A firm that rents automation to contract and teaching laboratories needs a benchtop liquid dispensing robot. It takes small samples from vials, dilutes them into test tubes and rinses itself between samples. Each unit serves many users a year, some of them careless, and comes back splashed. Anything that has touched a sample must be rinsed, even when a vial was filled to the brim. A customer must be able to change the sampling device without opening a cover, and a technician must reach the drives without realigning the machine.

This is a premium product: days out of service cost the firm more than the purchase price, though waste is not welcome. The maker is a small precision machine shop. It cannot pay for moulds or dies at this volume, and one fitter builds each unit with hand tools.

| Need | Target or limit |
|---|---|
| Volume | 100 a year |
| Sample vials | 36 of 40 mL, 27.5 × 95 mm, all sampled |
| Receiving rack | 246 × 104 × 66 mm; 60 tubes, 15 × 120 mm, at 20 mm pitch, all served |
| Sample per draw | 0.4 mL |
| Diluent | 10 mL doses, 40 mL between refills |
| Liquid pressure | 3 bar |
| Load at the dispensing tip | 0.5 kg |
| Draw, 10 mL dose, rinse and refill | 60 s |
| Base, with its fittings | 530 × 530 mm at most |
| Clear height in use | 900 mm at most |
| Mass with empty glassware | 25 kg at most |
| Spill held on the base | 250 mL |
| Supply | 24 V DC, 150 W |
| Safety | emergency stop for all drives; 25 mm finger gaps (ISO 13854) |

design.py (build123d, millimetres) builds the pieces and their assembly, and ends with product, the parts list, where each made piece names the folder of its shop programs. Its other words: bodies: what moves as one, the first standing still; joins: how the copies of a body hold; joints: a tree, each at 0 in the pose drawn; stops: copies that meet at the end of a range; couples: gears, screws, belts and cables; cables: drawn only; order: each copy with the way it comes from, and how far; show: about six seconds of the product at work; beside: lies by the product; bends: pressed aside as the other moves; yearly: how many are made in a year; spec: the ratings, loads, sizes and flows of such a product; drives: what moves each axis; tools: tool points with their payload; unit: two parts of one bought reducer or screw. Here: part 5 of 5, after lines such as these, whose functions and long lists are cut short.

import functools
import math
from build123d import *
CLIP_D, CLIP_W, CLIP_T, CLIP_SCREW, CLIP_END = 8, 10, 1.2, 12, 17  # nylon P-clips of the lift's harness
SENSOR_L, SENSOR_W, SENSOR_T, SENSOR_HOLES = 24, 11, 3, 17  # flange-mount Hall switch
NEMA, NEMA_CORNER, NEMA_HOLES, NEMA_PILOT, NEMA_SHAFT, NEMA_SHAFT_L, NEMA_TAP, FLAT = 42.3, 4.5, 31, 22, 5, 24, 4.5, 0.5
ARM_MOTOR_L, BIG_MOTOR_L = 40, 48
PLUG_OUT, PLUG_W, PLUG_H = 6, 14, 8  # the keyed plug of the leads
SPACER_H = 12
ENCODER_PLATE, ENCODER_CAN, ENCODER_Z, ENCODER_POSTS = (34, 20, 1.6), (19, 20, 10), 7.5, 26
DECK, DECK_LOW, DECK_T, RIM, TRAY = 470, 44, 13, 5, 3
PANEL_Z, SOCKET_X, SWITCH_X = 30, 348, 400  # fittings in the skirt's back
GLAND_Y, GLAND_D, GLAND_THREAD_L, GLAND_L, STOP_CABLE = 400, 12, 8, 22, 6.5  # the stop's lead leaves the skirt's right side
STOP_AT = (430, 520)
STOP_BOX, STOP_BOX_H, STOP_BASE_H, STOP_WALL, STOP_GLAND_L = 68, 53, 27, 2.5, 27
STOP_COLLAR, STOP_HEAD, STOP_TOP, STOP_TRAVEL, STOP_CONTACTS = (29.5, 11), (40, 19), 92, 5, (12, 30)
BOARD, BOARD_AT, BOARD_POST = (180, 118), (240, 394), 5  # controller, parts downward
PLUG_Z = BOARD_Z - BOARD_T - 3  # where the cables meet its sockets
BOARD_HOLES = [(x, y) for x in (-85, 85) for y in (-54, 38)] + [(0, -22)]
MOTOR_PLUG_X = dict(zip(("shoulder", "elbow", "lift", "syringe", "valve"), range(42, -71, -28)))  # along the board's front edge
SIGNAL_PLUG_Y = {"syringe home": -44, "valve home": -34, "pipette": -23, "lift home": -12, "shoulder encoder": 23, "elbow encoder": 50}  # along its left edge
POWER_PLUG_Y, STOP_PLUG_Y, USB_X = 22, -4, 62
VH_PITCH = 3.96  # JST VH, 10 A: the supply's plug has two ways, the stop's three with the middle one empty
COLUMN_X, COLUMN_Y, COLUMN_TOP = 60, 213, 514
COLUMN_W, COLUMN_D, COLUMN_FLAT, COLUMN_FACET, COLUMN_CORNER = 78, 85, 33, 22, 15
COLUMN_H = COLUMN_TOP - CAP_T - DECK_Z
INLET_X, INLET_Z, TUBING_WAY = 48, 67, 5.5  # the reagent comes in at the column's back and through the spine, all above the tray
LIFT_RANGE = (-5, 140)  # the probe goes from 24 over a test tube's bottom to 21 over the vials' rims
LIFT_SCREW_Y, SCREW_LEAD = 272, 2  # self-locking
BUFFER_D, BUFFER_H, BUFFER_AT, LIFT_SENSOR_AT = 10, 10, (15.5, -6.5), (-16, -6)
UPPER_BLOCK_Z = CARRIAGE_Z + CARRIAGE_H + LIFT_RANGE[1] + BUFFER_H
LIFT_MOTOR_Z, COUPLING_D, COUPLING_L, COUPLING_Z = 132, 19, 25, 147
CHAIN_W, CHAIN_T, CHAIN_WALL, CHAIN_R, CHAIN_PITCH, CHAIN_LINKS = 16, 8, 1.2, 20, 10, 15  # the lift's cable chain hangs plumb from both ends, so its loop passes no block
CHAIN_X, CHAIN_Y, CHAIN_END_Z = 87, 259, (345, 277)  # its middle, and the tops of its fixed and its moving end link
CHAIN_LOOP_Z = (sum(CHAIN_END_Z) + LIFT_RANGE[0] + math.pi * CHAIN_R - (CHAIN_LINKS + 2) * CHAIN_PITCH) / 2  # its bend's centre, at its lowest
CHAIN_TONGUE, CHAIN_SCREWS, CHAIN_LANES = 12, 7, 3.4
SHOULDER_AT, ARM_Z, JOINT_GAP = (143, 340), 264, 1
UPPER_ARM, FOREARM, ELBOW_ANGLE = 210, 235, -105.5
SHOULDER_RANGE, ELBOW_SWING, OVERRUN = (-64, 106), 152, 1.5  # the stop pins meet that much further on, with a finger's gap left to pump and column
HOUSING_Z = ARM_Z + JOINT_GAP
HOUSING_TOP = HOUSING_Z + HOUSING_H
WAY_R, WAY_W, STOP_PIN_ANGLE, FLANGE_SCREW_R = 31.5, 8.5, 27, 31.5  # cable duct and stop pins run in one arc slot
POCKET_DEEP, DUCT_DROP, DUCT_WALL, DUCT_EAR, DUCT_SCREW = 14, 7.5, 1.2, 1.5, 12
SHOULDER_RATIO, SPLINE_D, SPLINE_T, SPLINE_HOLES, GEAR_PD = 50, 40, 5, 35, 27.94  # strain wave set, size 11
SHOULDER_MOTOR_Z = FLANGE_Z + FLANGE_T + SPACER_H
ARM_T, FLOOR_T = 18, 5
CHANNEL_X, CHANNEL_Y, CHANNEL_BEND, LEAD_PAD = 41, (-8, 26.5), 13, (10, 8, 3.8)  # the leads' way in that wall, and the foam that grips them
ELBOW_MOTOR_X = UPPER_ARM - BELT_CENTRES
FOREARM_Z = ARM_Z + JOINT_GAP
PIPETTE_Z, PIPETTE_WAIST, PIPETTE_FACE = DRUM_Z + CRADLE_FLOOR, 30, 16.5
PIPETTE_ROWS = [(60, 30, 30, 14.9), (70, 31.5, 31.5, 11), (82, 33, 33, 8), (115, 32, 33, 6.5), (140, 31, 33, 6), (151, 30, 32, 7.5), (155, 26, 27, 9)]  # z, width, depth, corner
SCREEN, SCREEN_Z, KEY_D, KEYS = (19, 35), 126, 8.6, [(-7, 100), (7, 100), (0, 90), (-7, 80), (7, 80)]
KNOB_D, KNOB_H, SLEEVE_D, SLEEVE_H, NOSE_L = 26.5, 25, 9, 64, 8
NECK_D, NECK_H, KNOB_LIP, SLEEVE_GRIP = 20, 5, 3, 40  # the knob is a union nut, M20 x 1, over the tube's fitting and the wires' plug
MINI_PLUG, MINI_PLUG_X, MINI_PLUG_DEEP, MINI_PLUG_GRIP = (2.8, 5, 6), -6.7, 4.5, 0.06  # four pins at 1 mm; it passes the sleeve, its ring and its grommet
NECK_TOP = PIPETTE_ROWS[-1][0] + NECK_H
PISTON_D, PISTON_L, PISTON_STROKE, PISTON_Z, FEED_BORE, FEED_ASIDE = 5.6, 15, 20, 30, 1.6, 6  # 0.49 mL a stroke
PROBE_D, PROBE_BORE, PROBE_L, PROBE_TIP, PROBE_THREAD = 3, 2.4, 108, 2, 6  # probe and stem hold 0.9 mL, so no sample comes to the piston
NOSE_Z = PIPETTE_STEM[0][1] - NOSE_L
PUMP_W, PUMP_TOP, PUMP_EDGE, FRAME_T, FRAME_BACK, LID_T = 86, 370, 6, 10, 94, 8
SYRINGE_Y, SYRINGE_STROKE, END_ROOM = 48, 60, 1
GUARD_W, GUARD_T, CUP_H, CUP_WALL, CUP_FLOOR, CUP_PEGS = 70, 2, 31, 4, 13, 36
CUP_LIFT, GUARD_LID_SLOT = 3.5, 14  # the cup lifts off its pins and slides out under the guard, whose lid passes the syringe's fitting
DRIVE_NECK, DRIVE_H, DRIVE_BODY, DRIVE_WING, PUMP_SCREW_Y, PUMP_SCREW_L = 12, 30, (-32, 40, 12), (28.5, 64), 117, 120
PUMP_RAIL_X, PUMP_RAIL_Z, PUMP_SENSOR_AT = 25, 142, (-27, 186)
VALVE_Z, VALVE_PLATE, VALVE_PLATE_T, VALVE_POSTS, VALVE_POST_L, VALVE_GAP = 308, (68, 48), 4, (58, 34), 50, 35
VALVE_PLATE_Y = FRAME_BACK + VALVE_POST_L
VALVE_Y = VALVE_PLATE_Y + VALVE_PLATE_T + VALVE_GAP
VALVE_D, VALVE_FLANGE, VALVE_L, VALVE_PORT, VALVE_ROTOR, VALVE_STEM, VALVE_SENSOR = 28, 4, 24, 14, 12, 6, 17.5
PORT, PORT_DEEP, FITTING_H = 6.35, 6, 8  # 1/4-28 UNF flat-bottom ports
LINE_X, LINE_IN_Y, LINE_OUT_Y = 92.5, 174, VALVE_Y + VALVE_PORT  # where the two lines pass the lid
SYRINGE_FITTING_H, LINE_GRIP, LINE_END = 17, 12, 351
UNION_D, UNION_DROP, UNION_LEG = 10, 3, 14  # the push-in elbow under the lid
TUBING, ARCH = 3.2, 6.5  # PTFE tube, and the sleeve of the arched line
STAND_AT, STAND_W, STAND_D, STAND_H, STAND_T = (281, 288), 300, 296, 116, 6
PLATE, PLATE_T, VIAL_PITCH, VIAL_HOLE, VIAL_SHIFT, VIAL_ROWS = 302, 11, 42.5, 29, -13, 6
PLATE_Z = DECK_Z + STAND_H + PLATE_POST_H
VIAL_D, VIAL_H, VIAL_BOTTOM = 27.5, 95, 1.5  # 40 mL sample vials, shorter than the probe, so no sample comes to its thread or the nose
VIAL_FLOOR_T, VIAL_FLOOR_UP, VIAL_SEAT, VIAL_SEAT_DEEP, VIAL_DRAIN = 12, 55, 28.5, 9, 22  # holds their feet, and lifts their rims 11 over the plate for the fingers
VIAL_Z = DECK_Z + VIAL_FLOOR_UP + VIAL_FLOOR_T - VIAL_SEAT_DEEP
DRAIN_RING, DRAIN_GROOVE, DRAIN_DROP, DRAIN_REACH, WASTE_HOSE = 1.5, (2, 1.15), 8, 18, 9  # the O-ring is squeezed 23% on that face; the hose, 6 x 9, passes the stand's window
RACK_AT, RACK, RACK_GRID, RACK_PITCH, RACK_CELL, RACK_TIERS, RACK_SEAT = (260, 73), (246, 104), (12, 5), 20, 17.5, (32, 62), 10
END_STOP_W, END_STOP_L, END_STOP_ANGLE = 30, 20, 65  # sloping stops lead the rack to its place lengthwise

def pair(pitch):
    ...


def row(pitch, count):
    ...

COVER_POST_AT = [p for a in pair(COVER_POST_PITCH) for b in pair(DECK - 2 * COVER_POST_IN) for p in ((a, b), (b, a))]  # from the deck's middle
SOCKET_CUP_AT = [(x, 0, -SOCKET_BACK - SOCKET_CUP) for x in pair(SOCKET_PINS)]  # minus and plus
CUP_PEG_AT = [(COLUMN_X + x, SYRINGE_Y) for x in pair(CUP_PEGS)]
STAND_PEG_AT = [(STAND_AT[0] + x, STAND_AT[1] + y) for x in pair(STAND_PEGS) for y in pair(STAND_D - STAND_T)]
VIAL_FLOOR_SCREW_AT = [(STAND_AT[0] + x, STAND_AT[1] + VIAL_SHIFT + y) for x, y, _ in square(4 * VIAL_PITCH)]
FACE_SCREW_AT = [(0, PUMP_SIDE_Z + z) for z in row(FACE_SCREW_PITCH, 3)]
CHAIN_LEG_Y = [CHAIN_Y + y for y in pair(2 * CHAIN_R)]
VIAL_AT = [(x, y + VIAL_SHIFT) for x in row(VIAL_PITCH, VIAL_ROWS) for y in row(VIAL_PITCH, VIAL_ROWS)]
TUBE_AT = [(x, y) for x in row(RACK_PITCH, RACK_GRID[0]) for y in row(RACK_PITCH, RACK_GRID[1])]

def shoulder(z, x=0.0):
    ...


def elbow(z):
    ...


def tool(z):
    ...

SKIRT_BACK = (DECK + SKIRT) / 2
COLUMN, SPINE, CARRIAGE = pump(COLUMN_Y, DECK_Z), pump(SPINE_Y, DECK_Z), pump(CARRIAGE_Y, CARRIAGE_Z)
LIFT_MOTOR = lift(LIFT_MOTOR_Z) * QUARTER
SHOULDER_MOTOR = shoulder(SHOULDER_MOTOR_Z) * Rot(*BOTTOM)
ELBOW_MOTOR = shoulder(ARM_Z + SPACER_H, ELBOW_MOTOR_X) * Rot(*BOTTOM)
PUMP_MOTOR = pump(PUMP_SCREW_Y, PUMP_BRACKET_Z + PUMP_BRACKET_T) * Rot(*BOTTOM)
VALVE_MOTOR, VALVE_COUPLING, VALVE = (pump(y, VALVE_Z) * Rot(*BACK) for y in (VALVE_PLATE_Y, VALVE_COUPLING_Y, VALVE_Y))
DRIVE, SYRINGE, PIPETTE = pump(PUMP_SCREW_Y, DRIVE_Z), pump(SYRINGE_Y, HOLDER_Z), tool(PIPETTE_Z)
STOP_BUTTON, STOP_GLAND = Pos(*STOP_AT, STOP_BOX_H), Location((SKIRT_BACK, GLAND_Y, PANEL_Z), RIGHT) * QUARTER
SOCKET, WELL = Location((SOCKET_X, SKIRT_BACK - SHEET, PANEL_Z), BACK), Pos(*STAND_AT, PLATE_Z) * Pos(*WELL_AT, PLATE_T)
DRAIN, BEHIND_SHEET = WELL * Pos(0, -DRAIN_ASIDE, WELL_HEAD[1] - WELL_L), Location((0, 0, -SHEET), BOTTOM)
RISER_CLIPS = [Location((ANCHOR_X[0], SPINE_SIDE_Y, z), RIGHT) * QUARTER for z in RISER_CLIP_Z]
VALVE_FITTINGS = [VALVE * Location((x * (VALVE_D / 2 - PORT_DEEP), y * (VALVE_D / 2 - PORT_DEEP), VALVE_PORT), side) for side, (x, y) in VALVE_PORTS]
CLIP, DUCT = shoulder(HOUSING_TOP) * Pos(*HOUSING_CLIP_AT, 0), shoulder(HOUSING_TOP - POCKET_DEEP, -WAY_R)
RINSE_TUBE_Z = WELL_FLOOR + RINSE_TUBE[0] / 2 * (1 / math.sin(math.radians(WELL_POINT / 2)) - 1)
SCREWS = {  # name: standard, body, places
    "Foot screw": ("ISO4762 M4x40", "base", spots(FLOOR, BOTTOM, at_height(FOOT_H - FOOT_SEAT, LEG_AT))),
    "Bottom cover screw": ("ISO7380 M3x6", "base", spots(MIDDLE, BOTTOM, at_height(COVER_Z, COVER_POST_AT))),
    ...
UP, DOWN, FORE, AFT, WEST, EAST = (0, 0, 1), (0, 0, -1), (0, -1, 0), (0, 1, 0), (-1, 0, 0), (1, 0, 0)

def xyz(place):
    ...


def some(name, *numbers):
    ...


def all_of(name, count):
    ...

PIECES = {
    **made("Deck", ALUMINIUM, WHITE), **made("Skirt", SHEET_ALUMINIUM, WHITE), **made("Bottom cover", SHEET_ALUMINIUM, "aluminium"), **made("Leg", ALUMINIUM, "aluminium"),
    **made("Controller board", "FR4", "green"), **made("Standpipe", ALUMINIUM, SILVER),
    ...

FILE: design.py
PIPETTE_CASE = ["Pipette body-1", "Pipette screen-1", *all_of("Pipette key", len(KEYS)), "Pipette nose-1"]
PIPETTE_BOOT, PIPETTE_LEADS, BALL_SEAT = ["Pipette knob-1", "Pipette strain relief-1"], ["Pipette fitting-1", "Pipette plug-1"], ["Cone seat-1", "Ball washer-1"]
TRAY_PINS = all_of("Tray pin", len(CUP_PEG_AT + STAND_PEG_AT))

BODIES = {
    "base": ["Deck-1"],
    "lift screw": ["Lift screw-1", "Lift locknut-1", "Lift spacer-1", "Beam coupling-1", "Long motor rotor-1", *all_of("Lift bearing inner", 3)],
    "carriage": ["Lift carriage-1", *all_of("Lift rail block", 2), "Lift nut-1", "Home magnet-1", *some("Dowel", 3, 4), *all_of("Shoulder stop pin", 2), "Shoulder housing-1", "Shoulder flange-1", "Circular spline-1",
                 *all_of("Shoulder bearing outer", 2), "Shoulder ring-1", "Arm motor stator-1", "Encoder housing-1", "Encoder-1", "Encoder lid-1", "Lead duct-1", "Harness clip-1", "Carriage anchor-1", "Chain end-2"],
    "shoulder rotor": ["Arm motor rotor-1", "Wave generator-1", "Encoder magnet-1"],
    "upper arm": ["Upper arm-1", "Shoulder hub-1", "Flexspline-1", *all_of("Shoulder bearing inner", 2), "Shoulder spacer-1", "Arm floor-1", *all_of("Floor dowel", 2), "Motor spacer-1", "Pulley bearing outer-1",
                  "Arm motor stator-2", "Encoder housing-2", "Encoder-2", "Encoder lid-2", "Arm grommet-1", "Lead pad-1", *all_of("Hole plug", 4), "Belt-1",
                  "Elbow post-1", "Elbow locknut-1", "Elbow spacer-1", *all_of("Elbow bearing inner", 2)],
    "elbow rotor": ["Arm motor rotor-2", "Motor pulley-1", "Pulley bearing inner-1", "Encoder magnet-2"],
    "forearm": ["Forearm-1", "Elbow drum-1", "Elbow cap-1", "Elbow ring-1", "Elbow pulley-1", *all_of("Elbow bearing outer", 2), "Elbow stop pin-1", "Cradle-1",
                *PIPETTE_CASE, *PIPETTE_LEADS, *PIPETTE_BOOT, "Probe-1"],
    "piston": ["Pipette piston-1"],
    "plunger": ["Plunger carriage-1", *all_of("Pump rail block", 2), "Pump nut-1", "Home magnet-2", "Syringe plunger-1", *BALL_SEAT, "Plunger washer-1", "Plunger wave washer-1", "Plunger screw-1"],
    "pump screw": ["Pump motor rotor-1"],
    "valve rotor": ["Valve rotor-1", "Valve coupling-1", "Long motor rotor-2", "Home magnet-3"],
    "stop head": ["Stop button head-1"],
}
for screw_name, (_, screw_body, screw_places) in SCREWS.items():
    BODIES[screw_body] += all_of(screw_name, len(screw_places))

JOINS = [
    *[[f"Home magnet-{k}", seat, "glue"] for k, seat in enumerate(("Lift carriage-1", "Plunger carriage-1", "Valve coupling-1"), 1)],
    *[[f"Encoder magnet-{k}", f"Arm motor rotor-{k}", "glue"] for k in (1, 2)],
    ["Wave generator-1", "Arm motor rotor-1", "glue"],  # retaining compound takes its hub's thrust
    *[[pipe, "Deck-1", "glue"] for pipe in all_of("Standpipe", 2)], *[[pin, "Deck-1", "press"] for pin in TRAY_PINS],
    *[[f"{side} brush-1", f"{side} column cover-1", "glue"] for side in ("Left", "Right")], ["Lead pad-1", "Upper arm-1", "glue"],
    *[[f"Dowel-{k}", seat, "press"] for k, seat in enumerate(2 * ["Spine-1"] + 2 * ["Lift carriage-1"], 1)],
    *[[pin, "Upper arm-1", "press"] for pin in all_of("Floor dowel", 2)], *[[pin, "Shoulder housing-1", "press"] for pin in all_of("Shoulder stop pin", 2)], ["Elbow stop pin-1", "Forearm-1", "press"],
    *[[f"Lift bearing outer-{k}", f"Screw block-{block}", "press"] for k, block in ((1, 1), (2, 1), (3, 2))],
    *[[ring_, "Lift screw-1", "press"] for ring_ in all_of("Lift bearing inner", 3)],  # push fits: the locknut clamps the lower two, the upper one may slide
    *[[ring_, "Elbow post-1", "press"] for ring_ in all_of("Elbow bearing inner", 2)],  # push fits, which the locknut clamps
    *[[ring_, "Shoulder hub-1", "press"] for ring_ in all_of("Shoulder bearing inner", 2)],
    ["Pulley bearing outer-1", "Motor spacer-1", "press"], ["Pulley bearing inner-1", "Arm motor rotor-2", "press"],  # the inner one a push fit
    ["Arm grommet-1", "Upper arm-1", "snap"], *[[plug, "Arm floor-1", "snap"] for plug in all_of("Hole plug", 4)],
    ["Line grommet-1", "Pump lid-1", "snap"], ["Sleeve grommet-1", "Pump lid-1", "snap"], ["Syringe line-1", "Line grommet-1", "press"],
    ["Syringe line-1", "Syringe fitting-1", "press"], ["Syringe line-1", "Line union-1", "press"],
    ["Guard-1", "Guard lid-1", "glue"], ["Power switch-1", "Skirt-1", "snap"], ["Pipette plug-1", "Pipette body-1", "press"],  # the plug's ribs grip its socket
    ["Tube rack-1", "Rack holder-1", "rests"], *[[loose, "Deck-1", "rests"] for loose in ("Drip cup-1", *all_of("Stand end", 2))],
    ["Rinse well-1", "Vial plate-1", "rests"], ["Rinse tube-1", "Rinse well-1", "rests"],
    *[[tube, "Tube rack-1", "rests"] for tube in all_of("Test tube", len(TUBE_AT))],
    *[[vial, "Vial floor-1", "rests"] for vial in all_of("Vial", len(VIAL_AT))],
]


def joint(name, kind, on_body, moves, place, axis=UP, limits=None, **more):
    return {"name": name, "type": kind, "on": on_body, "moves": moves, "at": xyz(place), "axis": list(axis), **({"range": list(limits)} if limits else {}), **more}


SYRINGE_RANGE = (-END_ROOM, SYRINGE_STROKE + END_ROOM)
# Each range is its joint's own. The controller keeps the pipette off racks, pump and column, and within the arched line's length
# The probe comes no nearer to the shoulder than 110: it serves 29 of the 36 places. The controller refuses the seven round the shoulder, which only park vials.
JOINTS = [
    joint("lift", "slide", "base", "carriage", CARRIAGE, UP, LIFT_RANGE),
    joint("shoulder", "hinge", "carriage", "upper arm", shoulder(ARM_Z), UP, SHOULDER_RANGE, after={"lift": LIFT_RANGE[1]}),
    joint("elbow", "hinge", "upper arm", "forearm", elbow(FOREARM_Z), UP, (-ELBOW_SWING - ELBOW_ANGLE, ELBOW_SWING - ELBOW_ANGLE), after={"lift": LIFT_RANGE[1]}),
    joint("piston", "slide", "forearm", "piston", PIPETTE * Pos(0, 0, PISTON_Z), UP, (-PISTON_STROKE, 0)),
    joint("syringe", "slide", "base", "plunger", DRIVE, UP, SYRINGE_RANGE),
    joint("valve", "hinge", "base", "valve rotor", VALVE, AFT, (-90, 0)),  # 0 joins syringe and pipette, -90 syringe and reagent
    joint("lift screw", "hinge", "base", "lift screw", LIFT_MOTOR),
    joint("shoulder rotor", "hinge", "carriage", "shoulder rotor", SHOULDER_MOTOR),
    joint("elbow rotor", "hinge", "upper arm", "elbow rotor", ELBOW_MOTOR),
    joint("pump screw", "hinge", "base", "pump screw", PUMP_MOTOR),
    joint("stop", "slide", "base", "stop head", STOP_BUTTON, DOWN, (0, STOP_TRAVEL), holds_by=["Stop button head-1", "Stop button body-1"]),
]


def put(way, travel, *copies, **more):
    return {"put": list(copies), **({"from": [round(v, 4) for v in way], "travel": travel} if way else {}), **more}


def set_down(way, travel, rise, *copies):
    """A step that comes in level, that far over its place, and is then set down."""
    return {"put": list(copies), "path": [[0, 0, rise], [travel * v for v in way]]}


def start(*copies):
    return put(None, 0, *copies)


def drive_in(name, *numbers, **more):
    """The step that drives those screws, or all of that name, along their axis."""
    standard, _, places = SCREWS[name]
    numbers = numbers or range(1, len(places) + 1)
    return put(places[numbers[0] - 1].z_axis.direction, float(standard.split("x")[-1]) + 6, *some(name, *numbers), **more)


def group(name, *steps):
    return {"group": name, "steps": list(steps)}


def bearing(name, k):
    return f"{name} bearing inner-{k}", f"{name} bearing outer-{k}"


def encoder_steps(k, axis):
    return [put(UP, 10, f"Encoder magnet-{k}"), put(UP, 20, f"Encoder housing-{k}"), put(UP, 25, f"Encoder-{k}"), drive_in(f"{axis} encoder screw"), put(UP, 10, f"Encoder lid-{k}"), drive_in(f"{axis} lid screw")]


def arm_raised(step):
    """That step, done with the lift run up."""
    return {**step, "aside": {copy: [0, 0, LIFT_RANGE[1]] for body in ("carriage", "shoulder rotor", "upper arm", "elbow rotor", "forearm", "piston") for copy in BODIES[body]}}


ORDER = [
    group("lower block", start("Screw block-1"), put(UP, 12, *bearing("Lift", 2)), put(UP, 15, "Buffer standoff-1"), put(UP, 15, "Buffer-1")),
    group("upper block", start("Screw block-2"), put(UP, 12, *bearing("Lift", 3)), put(DOWN, 15, "Buffer-2"), put(DOWN, 15, "Home sensor-1"), drive_in("Lift sensor screw")),
    group("lift motor", start("Long motor stator-1", "Long motor rotor-1"), put(UP, 30, "Lift motor bracket-1"), drive_in("Lift motor screw"), put(UP, 15, "Beam coupling-1"), drive_in("Lift set screw", 1)),
    group("lift carriage", start("Lift carriage-1"), put(UP, 10, "Home magnet-1"), put(UP, 15, *some("Dowel", 3, 4)), put(EAST, 15, "Carriage anchor-1"), drive_in("Moving anchor screw")),
    group("lift", start("Spine-1"), put(DOWN, 15, *some("Dowel", 1, 2)), put(AFT, 20, "Lift rail-1"), drive_in("Lift rail screw"), put(UP, 300, *all_of("Lift rail block", 2)),
          put(AFT, 30, "@lift carriage"), drive_in("Lift carriage screw"), put(AFT, 60, "@lower block"), drive_in("Block screw", 3, 4),
          put(UP, 345, "Lift screw-1", "Lift nut-1"), drive_in("Lift nut screw"), put(DOWN, 35, "Lift spacer-1"), put(DOWN, 30, *bearing("Lift", 1)), put(DOWN, 25, "Lift locknut-1"),
          put(UP, 40, "@upper block"), drive_in("Block screw", 5, 6), put(DOWN, 140, "@lift motor"), drive_in("Block screw", 1, 2), drive_in("Lift set screw", 2),
          put(EAST, 15, "Chain anchor-1"), drive_in("Fixed anchor screw"),
          put(EAST, 30, *all_of("Chain end", 2)), drive_in("Fixed chain screw"), drive_in("Moving chain screw")),
    group("skirt", start("Skirt-1"), put(FORE, 20, "Supply socket-1"), put(AFT, 20, "Socket nut-1"), put(AFT, 20, "Power switch-1"), put(EAST, 15, "Stop lead gland-1"), put(WEST, 15, "Gland nut-1")),
    start("Deck-1"), put(UP, 15, *all_of("Standpipe", 2)), put(UP, 10, *TRAY_PINS),
    put(DOWN, 50, "@skirt"), put(DOWN, 30, *all_of("Cover standoff", len(COVER_POST_AT))), put(DOWN, 45, *all_of("Leg", 4)), put(DOWN, 20, *all_of("Foot", 4)), drive_in("Foot screw"),
    put(DOWN, 30, *all_of("Board standoff", len(BOARD_HOLES))), put(DOWN, 45, "Controller board-1"), drive_in("Board screw"),  # the deck lies on an open trestle until its cover is on
    put(UP, 20, "@lift"), drive_in("Spine screw"),

    group("shoulder hub", start("Shoulder hub-1"), put(DOWN, 25, *bearing("Shoulder", 2)), put(DOWN, 20, "Shoulder ring-1", "Shoulder spacer-1"), put(DOWN, 15, *bearing("Shoulder", 1)),
          put(UP, 20, "Flexspline-1"), drive_in("Flexspline screw")),
    group("shoulder motor", start("Shoulder flange-1"), put(UP, 35, "Arm motor stator-1", "Arm motor rotor-1"), drive_in("Shoulder motor screw"), put(DOWN, 20, "Wave generator-1"),
          drive_in("Wave generator set screw", 1), drive_in("Wave generator set screw", 2), put(DOWN, 20, "Circular spline-1"), drive_in("Spline screw"), *encoder_steps(1, "Shoulder")),
    group("motor spacer", start("Motor spacer-1"), put(DOWN, 10, *bearing("Pulley", 1))),
    group("elbow motor", start("Arm motor stator-2", "Arm motor rotor-2"), put(DOWN, 35, "@motor spacer"), put(DOWN, 20, "Motor pulley-1"), drive_in("Pulley set screw"), *encoder_steps(2, "Elbow")),
    group("forearm", start("Forearm-1"), put(DOWN, 12, "Elbow stop pin-1"), put(UP, 20, "Elbow drum-1"), drive_in("Drum screw"), put(UP, 40, *bearing("Elbow", 1)), put(UP, 10, "Cradle-1"), drive_in("Cradle screw")),
    group("arm floor", start("Arm floor-1"), put(UP, 10, "Elbow post-1"), drive_in("Post screw")),
    group("arm", start("Shoulder housing-1"), put(DOWN, 20, *all_of("Shoulder stop pin", 2)), put(UP, 35, "@shoulder hub"), put(DOWN, 15, "Upper arm-1"), drive_in("Hub screw"),
          put(UP, 40, "Lead duct-1"), drive_in("Duct screw"), put(UP, 20, "@shoulder motor"), drive_in("Flange screw"),  # the elbow's leads are laid through before their duct goes in
          put(DOWN, 12, *all_of("Floor dowel", 2)), put(DOWN, 12, "Lead pad-1"), put(UP, 12, "Arm grommet-1"), put(UP, 30, "@elbow motor"), drive_in("Elbow motor screw"), put(UP, 30, "@forearm"),
          put(DOWN, 25, "Elbow pulley-1"), drive_in("Pulley screw"), {"put": ["Belt-1"], "in_place": "wound"},  # a closed belt, laid on with the motor slid inward
          put(DOWN, 60, "@arm floor"), drive_in("Arm floor screw"), put(UP, 35, "Elbow ring-1", "Elbow spacer-1"), put(UP, 25, *bearing("Elbow", 2)),
          put(UP, 15, "Elbow locknut-1"), put(UP, 15, "Elbow cap-1"), drive_in("Elbow cap screw"),
          put(DOWN, 10, *all_of("Hole plug", 4))),  # the belt is tensioned before the plugs go in
    put(UP, 30, "@arm"), drive_in("Tongue screw"), put(UP, 15, "Harness clip-1"), drive_in("Clip screw"),
    put(EAST, 15, *some("Harness clip", 2, 3)), drive_in("Riser clip screw"),  # the arm's four leads are laid into chain and clips, and plugged in under the deck
    put(FORE, 25, "Column face-1"), put(FORE, 10, *all_of("Keeper", len(FACE_SCREW_AT))), drive_in("Face screw"),

    group("plunger carriage", start("Plunger carriage-1"), put(FORE, 10, "Home magnet-2"), put(UP, 20, "Pump nut-1"), drive_in("Pump nut screw")),
    group("pump motor", start("Pump motor stator-1", "Pump motor rotor-1"), put(DOWN, 130, "Pump bracket-1"), drive_in("Pump motor screw")),
    group("syringe", start("Syringe bracket-1"), put(DOWN, 30, "Syringe head-1", "Syringe barrel-1", "Syringe collar-1", "Syringe plunger-1")),
    group("valve coupling", start("Valve coupling-1"), put(FORE, 10, "Home magnet-3")),
    group("valve", start("Long motor stator-2", "Long motor rotor-2"), put(AFT, 30, "Valve plate-1"), put(AFT, 30, "Home sensor-3"), drive_in("Valve sensor screw"), put(AFT, 30, *all_of("Valve standoff", 4)),
          put(AFT, 40, "@valve coupling"), put(AFT, 20, "Valve body-1", "Valve rotor-1"), drive_in("Valve screw"), drive_in("Valve set screw"),
          put(EAST, 25, "Valve fitting-1"), put(WEST, 25, "Valve fitting-2"), put(UP, 25, "Valve fitting-3")),
    group("pump", start("Pump frame-1"), put(AFT, 15, "Pump rail-1"), drive_in("Pump rail screw"), put(AFT, 15, "Home sensor-2"), drive_in("Syringe sensor screw"),
          put(AFT, 100, "@plunger carriage"), put(UP, 330, *all_of("Pump rail block", 2)), drive_in("Plunger carriage screw"), put(UP, 280, "@pump motor"), drive_in("Pump bracket screw"),
          put(UP, 330, "Pump panel-1"), put(UP, 10, *BALL_SEAT), put(FORE, 50, "@syringe"), drive_in("Syringe bracket screw"),
          put(DOWN, 15, "Plunger washer-1"), put(DOWN, 15, "Plunger wave washer-1"), put(DOWN, 28, "Plunger screw-1"), put(AFT, 15, "Side bar-1"), drive_in("Side bar screw"),
          put(AFT, 60, *all_of("Valve plate standoff", 4)), put(AFT, 70, "@valve"), drive_in("Valve plate screw")),
    set_down(FORE, 220, TRAY + 2, "@pump"), drive_in("Frame screw"),
    group("guard", start("Guard-1"), put(UP, 10, "Guard lid-1")),
    group("pump lid", start("Pump lid-1"), put(UP, 12, "Line grommet-1", "Sleeve grommet-1"), put(DOWN, 15, "Sleeve ring-1"), put(UP, 30, "Syringe line-1"), put(DOWN, 20, "Line union-1")),
    put(UP, 15, "Syringe fitting-1"), put(UP, 35, "@pump lid"), drive_in("Panel screw"), set_down(FORE, 90, GUARD_T + 0.5, "@guard"), drive_in("Guard screw"),
    group("pipette", start(*PIPETTE_CASE, "Pipette piston-1"), put(DOWN, 10, "Probe-1")),
    put(UP, 260, "@pipette"), drive_in("Pipette set screw"), put(UP, 15, *PIPETTE_LEADS), put(UP, 20, *PIPETTE_BOOT),  # the arched line comes with the pump's lid, and is joined at both ends
    put(AFT, 60, "Stop box-1", "Stop box lid-1", "Stop button body-1", "Stop button head-1"),

    # The covers go on once all tubes and leads are joined and tried.
    group("left cover", start("Left column cover-1"), put(FORE, 10, "Left brush-1"), put(AFT, 20, "Reagent inlet-1"), put(FORE, 20, "Panel nut-1")),
    group("right cover", start("Right column cover-1"), put(FORE, 10, "Right brush-1")),
    *[{"put": [f"@{side} cover"], "path": [[aside, 0, 0], [0, 0, TRAY + 1], [aside, 0, 0], [0, 0, COLUMN_H + 10]]} for side, aside in zip(("left", "right"), pair(26))], put(UP, 20, "Column cap-1"), drive_in("Column cover screw"),
    put(EAST, 60, "Pump side-1"), put(WEST, 60, "Pump side-2"), drive_in("Pump side screw", 1, 2), drive_in("Pump side screw", 3, 4), put(DOWN, 30, "Bottom cover-1"), drive_in("Bottom cover screw"),

    # Stand, glassware and cup go in on the bench.
    group("stand", start("Stand end-1"), put(AFT, 20, *all_of("Side rail", 2)), drive_in("Stand end screw", 1, 2), put(AFT, 20, "Stand end-2"), drive_in("Stand end screw", 3, 4),
          put(WEST, 20, "Stand wall-1"), drive_in("Stand wall screw"), put(UP, 20, *all_of("Plate post", 4)), put(UP, 20, "Vial plate-1"), drive_in("Vial plate screw"),
          put(UP, 130, "Rinse well-1"), put(DOWN, 10, "Drain O-ring-1"), put(DOWN, 35, "Drain barb-1"), put(UP, 125, "Rinse tube-1")),
    put(UP, 15, *all_of("Floor spacer", len(VIAL_FLOOR_SCREW_AT))), set_down(EAST, 330, 5, "Vial floor-1"), drive_in("Vial floor screw"), arm_raised(set_down(EAST, 350, VIAL_FLOOR_UP + 20, "@stand")),
    arm_raised(set_down(FORE, 150, 5, "Rack holder-1")), drive_in("Rack holder screw"),
    group("rack", start("Tube rack-1"), put(UP, 80, *all_of("Test tube", len(TUBE_AT)))),
    arm_raised(set_down(EAST, 350, END_STOP_L, "@rack")), arm_raised(set_down(AFT, 350, VIAL_H + 5, *all_of("Vial", len(VIAL_AT)))), set_down(FORE, 90, CUP_LIFT - 0.3, "Drip cup-1"),
]


def aim(x, y):
    """The shoulder's and elbow's values that bring the pipette over that point."""
    dx, dy = x - SHOULDER_AT[0], y - SHOULDER_AT[1]
    bend = -math.acos((dx * dx + dy * dy - UPPER_ARM ** 2 - FOREARM ** 2) / (2 * UPPER_ARM * FOREARM))
    swing = math.atan2(dy, dx) - math.atan2(FOREARM * math.sin(bend), UPPER_ARM + FOREARM * math.cos(bend))
    return {"shoulder": round(math.degrees(swing), 2), "elbow": round(math.degrees(bend) - ELBOW_ANGLE, 2)}


SOURCE = aim(STAND_AT[0] + VIAL_AT[-2][0], STAND_AT[1] + VIAL_AT[-2][1])
TARGET, RINSE = aim(RACK_AT[0] + TUBE_AT[-RACK_GRID[1]][0], RACK_AT[1] + TUBE_AT[-RACK_GRID[1]][1]), aim(*xyz(WELL)[:2])
DOSE, TRAVEL_HEIGHT = 12, 135  # of the syringe's stroke, 10 mL; of the lift, with the probe over all rims
TIP_Z = PIPETTE_Z + NOSE_Z - PROBE_L
SAMPLE_HEIGHT = VIAL_Z + VIAL_BOTTOM + 2.5 - TIP_Z  # of the lift: a full vial wets 80 of the probe, one filled to the brim 91
RINSE_HEIGHT = round(PLATE_Z + PLATE_T + RINSE_TUBE_Z + 4 - TIP_Z)  # the rinse washes 96 of it
SHOW = [
    {"move": {"lift": TRAVEL_HEIGHT}, "seconds": 0.5}, {"move": {**SOURCE, "piston": -PISTON_STROKE}, "seconds": 0.7}, {"move": {"lift": SAMPLE_HEIGHT}, "seconds": 0.5}, {"move": {"piston": 0}, "seconds": 0.3},
    {"move": {"lift": TRAVEL_HEIGHT}, "seconds": 0.5}, {"move": TARGET, "seconds": 0.8}, {"move": {"lift": 60}, "seconds": 0.3}, {"move": {"piston": -PISTON_STROKE, "syringe": DOSE}, "seconds": 0.5},
    {"move": {"lift": TRAVEL_HEIGHT}, "seconds": 0.3}, {"move": RINSE, "seconds": 0.9}, {"move": {"lift": RINSE_HEIGHT}, "seconds": 0.4}, {"move": {"syringe": 3 * DOSE}, "seconds": 0.5},
    {"move": {"lift": TRAVEL_HEIGHT, "valve": -90}, "seconds": 0.4}, {"move": {"shoulder": 0, "elbow": 0, "syringe": 0}, "seconds": 0.8},
]


def lead(d, *way, finish="black rubber", bend=None):
    """A cable along those corners, each rounded; a body's name among them says what holds the corners after it, a number their radius."""
    bend, corners, body = bend or 3.5 * d, [], "base"
    for item in way:
        if isinstance(item, str):
            body = item
        elif isinstance(item, tuple):
            corners.append((body, Vector(item), bend))
        else:
            bend = item
    legs = [(b[1] - a[1]).normalized() for a, b in zip(corners, corners[1:])]
    through = [(*corners[0][:2], legs[0])]
    for (body, corner, radius), before, after in zip(corners[1:], legs, legs[1:]):
        setback = radius * math.tan(math.radians(before.get_angle(after)) / 2)
        entry = corner - before * setback
        through += [(body, entry, before)] * ((entry - through[-1][1]).length > 0.01) + [(body, corner + after * setback, after)] * (setback > 0.01)
    through.append((*corners[-1][:2], legs[-1]))
    return {"d": d, "finish": finish, "through": [[body, [round(v, 2) for v in p], [round(v, 4) for v in t]] for body, p, t in through]}


def signal_plug(name):
    return BOARD_AT[0] - BOARD[0] / 2, BOARD_AT[1] + SIGNAL_PLUG_Y[name], PLUG_Z


def from_signal(name, x, y, z=PLUG_Z):
    """From that socket to the left, then forward to lie under the point x, y."""
    plug = signal_plug(name)
    lane = 142 - 4 * list(SIGNAL_PLUG_Y).index(name)
    return plug, (lane, plug[1], z), (lane, y + 30, z), (x, y, z)


def from_motor(axis, x, y, z=PLUG_Z):
    plug = BOARD_AT[0] - MOTOR_PLUG_X[axis], BOARD_AT[1] - BOARD[1] / 2, PLUG_Z
    return plug, (plug[0], y + 30, z), (plug[0] - 30, y, z), (x, y, z)


MOTOR_CABLE, ENCODER_CABLE, SENSOR_CABLE = 3, 2.5, 2
SX, SY = SHOULDER_AT
EX, WX = SX + ELBOW_MOTOR_X, SX - WAY_R
OUTLET, RISER = (Vector(xyz(clip * Pos(-CLIP_SCREW, 0, CLIP_D / 2 + CLIP_T))) for clip in (CLIP, RISER_CLIPS[-1]))
LEAD_R = CHAIN_R + 0.6  # the leads are of a chain grade, for 5 diameters, and roll on 6.9; they fill 81% of the chain's width


def chain_bend(x, radius):
    return radius, *[(x, CHAIN_Y + y, CHAIN_LOOP_Z - radius) for y in pair(2 * radius)], "carriage"


def through_chain(x, y, lane, aside, above):
    """From that place in the column's standpipe up through the spine's clips, over into its lane of the chain, round the loop, and out between the brushes to its place in the shoulder's clip."""
    shift = row(CHAIN_LANES, 4)[lane]
    lane, out, z, rising, over = CHAIN_X + shift, OUTLET.X + aside, OUTLET.Z + above, (RISER.X + above, RISER.Y + aside), RISER.Z + 30
    return ((x, y, 72), (*rising, 130), (*rising, over), (lane, 253, over), (lane, 253, over - 22), (lane, CHAIN_Y - LEAD_R, over - 50), *chain_bend(lane, LEAD_R),
            3 * MOTOR_CABLE, (lane, CHAIN_Y + LEAD_R, OUTLET.Z + shift), (out, 293, z), (out, OUTLET.Y + 16, z))


def through_shoulder(aside):
    """From the clip under the flange into the duct, in a free bow under the hub, along the walled channel, and up through the arm's grommet."""
    under, low = HOUSING_TOP - 3.5, ARM_Z - ARM_T + 1.6
    return ((76, SY + aside, OUTLET.Z), (92, SY + aside, under), (WX, SY + aside, under), (WX, SY + aside, HOUSING_Z - DUCT_DROP + 0.5), "upper arm", (WX, SY + aside, low),
            (SX, SY + CHANNEL_Y[0] + aside, low), CHANNEL_BEND - aside, (SX + CHANNEL_X - aside, SY + CHANNEL_Y[0] + aside, low), CHANNEL_BEND + aside, (SX + CHANNEL_X - aside, SY + CHANNEL_Y[1] + aside, low),
            3 * MOTOR_CABLE, (EX + aside, SY + CHANNEL_Y[1], low))


PLUG_X, ENCODER_LEAD = SX - NEMA / 2 - PLUG_OUT / 2, ARM_MOTOR_L + ENCODER_Z + 3.5
NOSE_X, NOSE_Y, _ = xyz(tool(0))
LINE_TOP = PIPETTE_Z + PIPETTE_ROWS[-1][0] + KNOB_H + SLEEVE_H
VALVE_PORT_Y, VALVE_REACH = VALVE_Y + VALVE_PORT, VALVE_D / 2 + FITTING_H
UNION_Z, SLEEVE_END = LINE_END - UNION_DROP, PUMP_TOP - 12
POWER_PLUG_X = BOARD_AT[0] + BOARD[0] / 2 - 12
MINUS_CUP, PLUS_CUP = (tuple(xyz(SOCKET * Pos(*cup))) for cup in SOCKET_CUP_AT)
DRAIN_X, DRAIN_Y, DRAIN_Z = xyz(DRAIN * Pos(0, DRAIN_REACH, -DRAIN_DROP))
CREAM = "#d6d0c4 plastic"


def in_boot(*way):
    """Corners inside the pipette's boot, as x and the height over its neck, from the arched sleeve's end down."""
    return "forearm", *[tuple(xyz(PIPETTE * Pos(x, 0, NECK_TOP + z))) for x, z in ((way[0][0], KNOB_H - NECK_H + SLEEVE_H - SLEEVE_GRIP), *way)]


CABLES = [
    # the lift's cable chain from end link to end link, as thick as its links
    lead(CHAIN_T, (CHAIN_X, CHAIN_LEG_Y[0], CHAIN_END_Z[0] - CHAIN_PITCH), *chain_bend(CHAIN_X, CHAIN_R), (CHAIN_X, CHAIN_LEG_Y[1], CHAIN_END_Z[1] - CHAIN_PITCH), finish="black plastic"),
    # motors
    lead(MOTOR_CABLE, *from_motor("lift", 84.2, 267.5, 29), (84.2, 267.5, LIFT_MOTOR_Z - BIG_MOTOR_L + 1)),
    lead(MOTOR_CABLE, *from_motor("shoulder", 83, 256), *through_chain(83, 256, 3, -1.6, 1.6), (74, SY + 3, 303), (PLUG_X, SY, 303), (PLUG_X, SY, SHOULDER_MOTOR_Z + ARM_MOTOR_L - 9)),
    lead(MOTOR_CABLE, *from_motor("elbow", 87, 258, 29), *through_chain(87, 258, 0, 1.6, -1.6), *through_shoulder(-2), (EX - 2, SY + CHANNEL_Y[1], ARM_Z + SPACER_H + ARM_MOTOR_L - 9)),
    lead(MOTOR_CABLE, *from_motor("syringe", 65, 157), (65, 157, 269), (COLUMN_X + 3, PUMP_SCREW_Y + NEMA / 2 + PLUG_OUT, 269)),
    lead(MOTOR_CABLE, *from_motor("valve", 65, 163, 29), (65, 163, 240), (94, 160, 275), (94, 160, 348), (COLUMN_X, 101, 348), (COLUMN_X, 101, VALVE_Z + NEMA / 2 + PLUG_OUT)),
    # encoders
    lead(ENCODER_CABLE, *from_signal("shoulder encoder", 88, 262, 25), *through_chain(88, 262, 2, 1.6, 1.6), (76, SY - 1, 304), (PLUG_X - 8, SY, 309), (PLUG_X - 8, SY, SHOULDER_MOTOR_Z + ENCODER_LEAD),
         (SX - 10, SY, SHOULDER_MOTOR_Z + ENCODER_LEAD)),
    lead(ENCODER_CABLE, *from_signal("elbow encoder", 84, 260.5, 25), *through_chain(84, 260.5, 1, -1.6, -1.6), *through_shoulder(2), (EX + 2, SY + CHANNEL_Y[1], 285), (EX, 382, 310),
         (EX, 382, ARM_Z + SPACER_H + ENCODER_LEAD), (EX, SY + 10, ARM_Z + SPACER_H + ENCODER_LEAD)),
    # home sensors
    lead(SENSOR_CABLE, *from_signal("lift home", 76, 263, 25), (76, 263, 74), (35, 249, 74), (35, 243, UPPER_BLOCK_Z - 25), (43.5, 243, UPPER_BLOCK_Z - 1.5),
         (43.5, LIFT_SCREW_Y + LIFT_SENSOR_AT[1] - SENSOR_L / 2, UPPER_BLOCK_Z - 1.5)),
    lead(SENSOR_CABLE, *from_signal("syringe home", 100, 200, 25), (55, 156, 25), (55, 156, 78), (COLUMN_X + PUMP_SENSOR_AT[0], 96, 78), (COLUMN_X + PUMP_SENSOR_AT[0], 96, PUMP_SENSOR_AT[1] - SENSOR_L / 2)),
    lead(SENSOR_CABLE, *from_signal("valve home", 100, 206, 25), (54, 162, 25), (54, 162, 230), (54, 153, 265), (COLUMN_X - 3, VALVE_PLATE_Y + VALVE_PLATE_T + 1.5, VALVE_Z - VALVE_SENSOR - SENSOR_W / 2)),
    # pipette's wires: into the arched sleeve, and out of it to their plug
    lead(ENCODER_CABLE, *from_signal("pipette", 100, 212, 25), (59, 166, 25), (59, 166, 200), (96, 203, 260), (96, 203, 330), (LINE_X + 1.2, LINE_OUT_Y + 1.1, 348), (LINE_X + 1.2, LINE_OUT_Y + 1.1, SLEEVE_END)),
    lead(ENCODER_CABLE, *in_boot((-1.7, 17), (MINI_PLUG_X, 8), (MINI_PLUG_X, MINI_PLUG[2] - MINI_PLUG_DEEP))),
    # supply and stop
    lead(2, PLUS_CUP, (PLUS_CUP[0], 425, PANEL_Z), (SWITCH_X - 3.5, 425, PANEL_Z), (SWITCH_X - 3.5, SKIRT_BACK - 17.1, PANEL_Z), finish="red rubber"),
    lead(2, (SWITCH_X + 3.5, SKIRT_BACK - 17.1, PANEL_Z), (SWITCH_X + 3.5, BOARD_AT[1] + POWER_PLUG_Y + 2, PLUG_Z), (POWER_PLUG_X, BOARD_AT[1] + POWER_PLUG_Y + 2, PLUG_Z), finish="red rubber"),
    lead(2, MINUS_CUP, (MINUS_CUP[0], BOARD_AT[1] + POWER_PLUG_Y - 2, PANEL_Z), (POWER_PLUG_X, BOARD_AT[1] + POWER_PLUG_Y - 2, PLUG_Z)),
    *[lead(2, (POWER_PLUG_X, BOARD_AT[1] + STOP_PLUG_Y + s, PLUG_Z), (345, BOARD_AT[1] + STOP_PLUG_Y + s, PLUG_Z), (420, GLAND_Y + s / 4, PANEL_Z), (SKIRT_BACK - GLAND_THREAD_L, GLAND_Y + s / 4, PANEL_Z),
           finish="yellow rubber") for s in pair(2 * VH_PITCH)],
    lead(STOP_CABLE, (SKIRT_BACK - GLAND_THREAD_L, GLAND_Y, PANEL_Z), (505, GLAND_Y, PANEL_Z), *[(x, y, STOP_CABLE / 2) for x, y in ((505, 470), (505, 685), (330, 685), (330, 630), (STOP_AT[0], 630))],
         (STOP_AT[0], 592, STOP_BASE_H / 2), (STOP_AT[0], STOP_AT[1] + STOP_CONTACTS[1] / 2, STOP_BASE_H / 2)),
    # the waste hose, pushed on the drain's barb: through the stand's window, over the tray's rim, and away to a bottle under the bench
    lead(WASTE_HOSE, (DRAIN_X, DRAIN_Y, DRAIN_Z), (DRAIN_X, DECK + 35, DRAIN_Z), (DRAIN_X, DECK + 35, WASTE_HOSE / 2), (DRAIN_X, DECK + 100, WASTE_HOSE / 2), finish=CREAM),
    # PTFE tubing: inlet to valve, syringe to valve, valve to pipette
    lead(TUBING, (INLET_X, COLUMN_Y + COLUMN_D - 10, INLET_Z), (INLET_X, 275, INLET_Z), (COLUMN_X, 255, INLET_Z), (COLUMN_X, 196, INLET_Z), (25, 190, 90), (25, VALVE_PORT_Y, 200),
         (25, VALVE_PORT_Y, VALVE_Z), (COLUMN_X - VALVE_REACH, VALVE_PORT_Y, VALVE_Z), finish=CREAM),
    lead(TUBING, (LINE_X - UNION_LEG, LINE_IN_Y, UNION_Z), (65, LINE_IN_Y, UNION_Z), (28, 160, UNION_Z), (28, VALVE_PORT_Y, UNION_Z), (COLUMN_X, VALVE_PORT_Y, UNION_Z),
         (COLUMN_X, VALVE_PORT_Y, VALVE_Z + VALVE_REACH), finish=CREAM),  # a loop that lets the lid be lifted
    lead(TUBING, (COLUMN_X + VALVE_REACH, VALVE_PORT_Y, VALVE_Z), (LINE_X - 0.2, VALVE_PORT_Y, VALVE_Z), (LINE_X - 1, LINE_OUT_Y - 0.9, SLEEVE_END), finish=CREAM, bend=10),
    {"d": ARCH, "finish": CREAM, "through": [["base", [LINE_X, LINE_OUT_Y, SLEEVE_END], list(UP)], ["base", [LINE_X, LINE_OUT_Y, 525], list(UP)], ["base", [176, 85, 665], [0.92, -0.39, 0]],
                                             *[["forearm", [NOSE_X, NOSE_Y, z], list(DOWN)] for z in (LINE_TOP, LINE_TOP - SLEEVE_GRIP)]]},
    lead(TUBING, *in_boot((1.2, 20), (0, 12), (0, FITTING_H)), finish=CREAM),
]

product = {
    "name": "Liquid dispensing robot",
    "yearly": 100,
    "pieces": PIECES,
    "bodies": BODIES,
    "joins": JOINS,
    "joints": JOINTS,
    "stops": [
        *[{"joint": "lift", "at": end, "between": ["Lift carriage-1", buffer]} for end, buffer in zip(LIFT_RANGE, all_of("Buffer", 2))],
        *[{"joint": "syringe", "at": end, "between": ["Plunger carriage-1", "Pump frame-1"]} for end in SYRINGE_RANGE],
        *[{"joint": "piston", "at": end, "between": ["Pipette piston-1", "Pipette body-1"]} for end in (-PISTON_STROKE, 0)],
    ],

    "couples": [
        {"follows": "lift screw", "drive": "lift", "ratio": -360 / SCREW_LEAD, "between": ["Lift screw-1", "Lift nut-1"], "unit": True},
        {"follows": "shoulder rotor", "drive": "shoulder", "ratio": -SHOULDER_RATIO, "between": ["Wave generator-1", "Flexspline-1"], "unit": True},
        {"follows": "elbow rotor", "drive": "elbow", "between": ["Motor pulley-1", "Elbow pulley-1"], "belt": "Belt-1"},
        {"follows": "pump screw", "drive": "syringe", "ratio": -360 / SCREW_LEAD, "between": ["Pump motor rotor-1", "Pump nut-1"], "unit": True},
    ],
    "beside": ["Stop box-1", "Stop box lid-1", "Stop button body-1", "Stop button head-1"],
    "bends": [[f"{side} brush-1", "Lift carriage-1"] for side in ("Left", "Right")],
    # The arm works unguarded and comes down to 29 over the vials, the pipette's nose to 17, and to 7 over the rinse well: hands stay out while it runs.
    "drives": [
        {"joint": "lift", "by": ["Long motor stator-1", "Long motor rotor-1"], "rated": 100, "peak": 250, "speed": 40},
        {"joint": "shoulder", "by": ["Arm motor stator-1", "Arm motor rotor-1"], "rated": 3.5, "peak": 8.3, "speed": 90},
        {"joint": "elbow", "by": ["Arm motor stator-2", "Arm motor rotor-2"], "rated": 0.9, "peak": 1.4, "speed": 120},
        {"joint": "piston", "by": ["Pipette body-1", "Pipette piston-1"], "rated": 20, "peak": 30, "speed": 20},
        {"joint": "syringe", "by": ["Pump motor stator-1", "Pump motor rotor-1"], "rated": 320, "peak": 400, "speed": 10},  # its top speed; it draws liquid at 4 mm/s at most, or the inlet would gas
        {"joint": "valve", "by": ["Long motor stator-2", "Long motor rotor-2"], "rated": 0.35, "peak": 0.5, "speed": 300},
    ],
    "tools": [{"on": "Probe-1", "at": xyz(PIPETTE * Pos(0, 0, NOSE_Z - PROBE_L)), "payload_kg": 0.5}],  # liquid and the line's drag, with room to spare
    # Rails: 24 V, 6.3 A from the outside supply through the 7 A socket, power switch, 4 A fuse and reverse diode; the motor rail, 24 V, 3 A, from there through the stop button;
    # 5 V, 1 A for the logic from a step-down converter ahead of the stop button; 3.3 V, 0.2 A from the regulator behind that; 5 V, 0.5 A for the pipette from a second converter on the motor rail.
    # Lift, shoulder, elbow, syringe and valve motors: a TMC2226 each (2 A rms), a four-core cable of 3 mm. No brakes: the screws lock themselves, the other axes stand upright.
    # The syringe's driver reports its load over the serial line, and the controller stops it at a clogged probe or a shut valve.
    # Shoulder and elbow encoders: absolute, so the arm is never homed; 3.3 V, clock, data and select, a five-core cable of 2.5 mm.
    # Lift, syringe and valve home sensors: 5 V, open collector, a three-core cable of 2 mm. The lift homes first, upward, out of the glass.
    # Pipette: 5 V and a serial line, a four-core cable of 2.5 mm in the arched sleeve, with a plug at each end. Stop button: a lead of 2 x 0.75 mm2 through two glands; it cuts all six drives.
    "cables": CABLES,
    "order": ORDER,
    "show": SHOW,
    "spec": {
        "grams": 18500,
        "volts": 24,
        "watts": 150,  # the outside supply's rating
        "flows": [{"of": "water", "bar": 3, "in": xyz(VALVE_FITTINGS[2] * Pos(0, 0, PORT_DEEP)), "out": xyz(outlet * Pos(0, 0, PORT_DEEP)), "open": {"valve": turn}, "shut": {"valve": -90 - turn}, "bore": FEED_BORE}
                  for outlet, turn in zip(VALVE_FITTINGS, (0, -90))],
    },
}
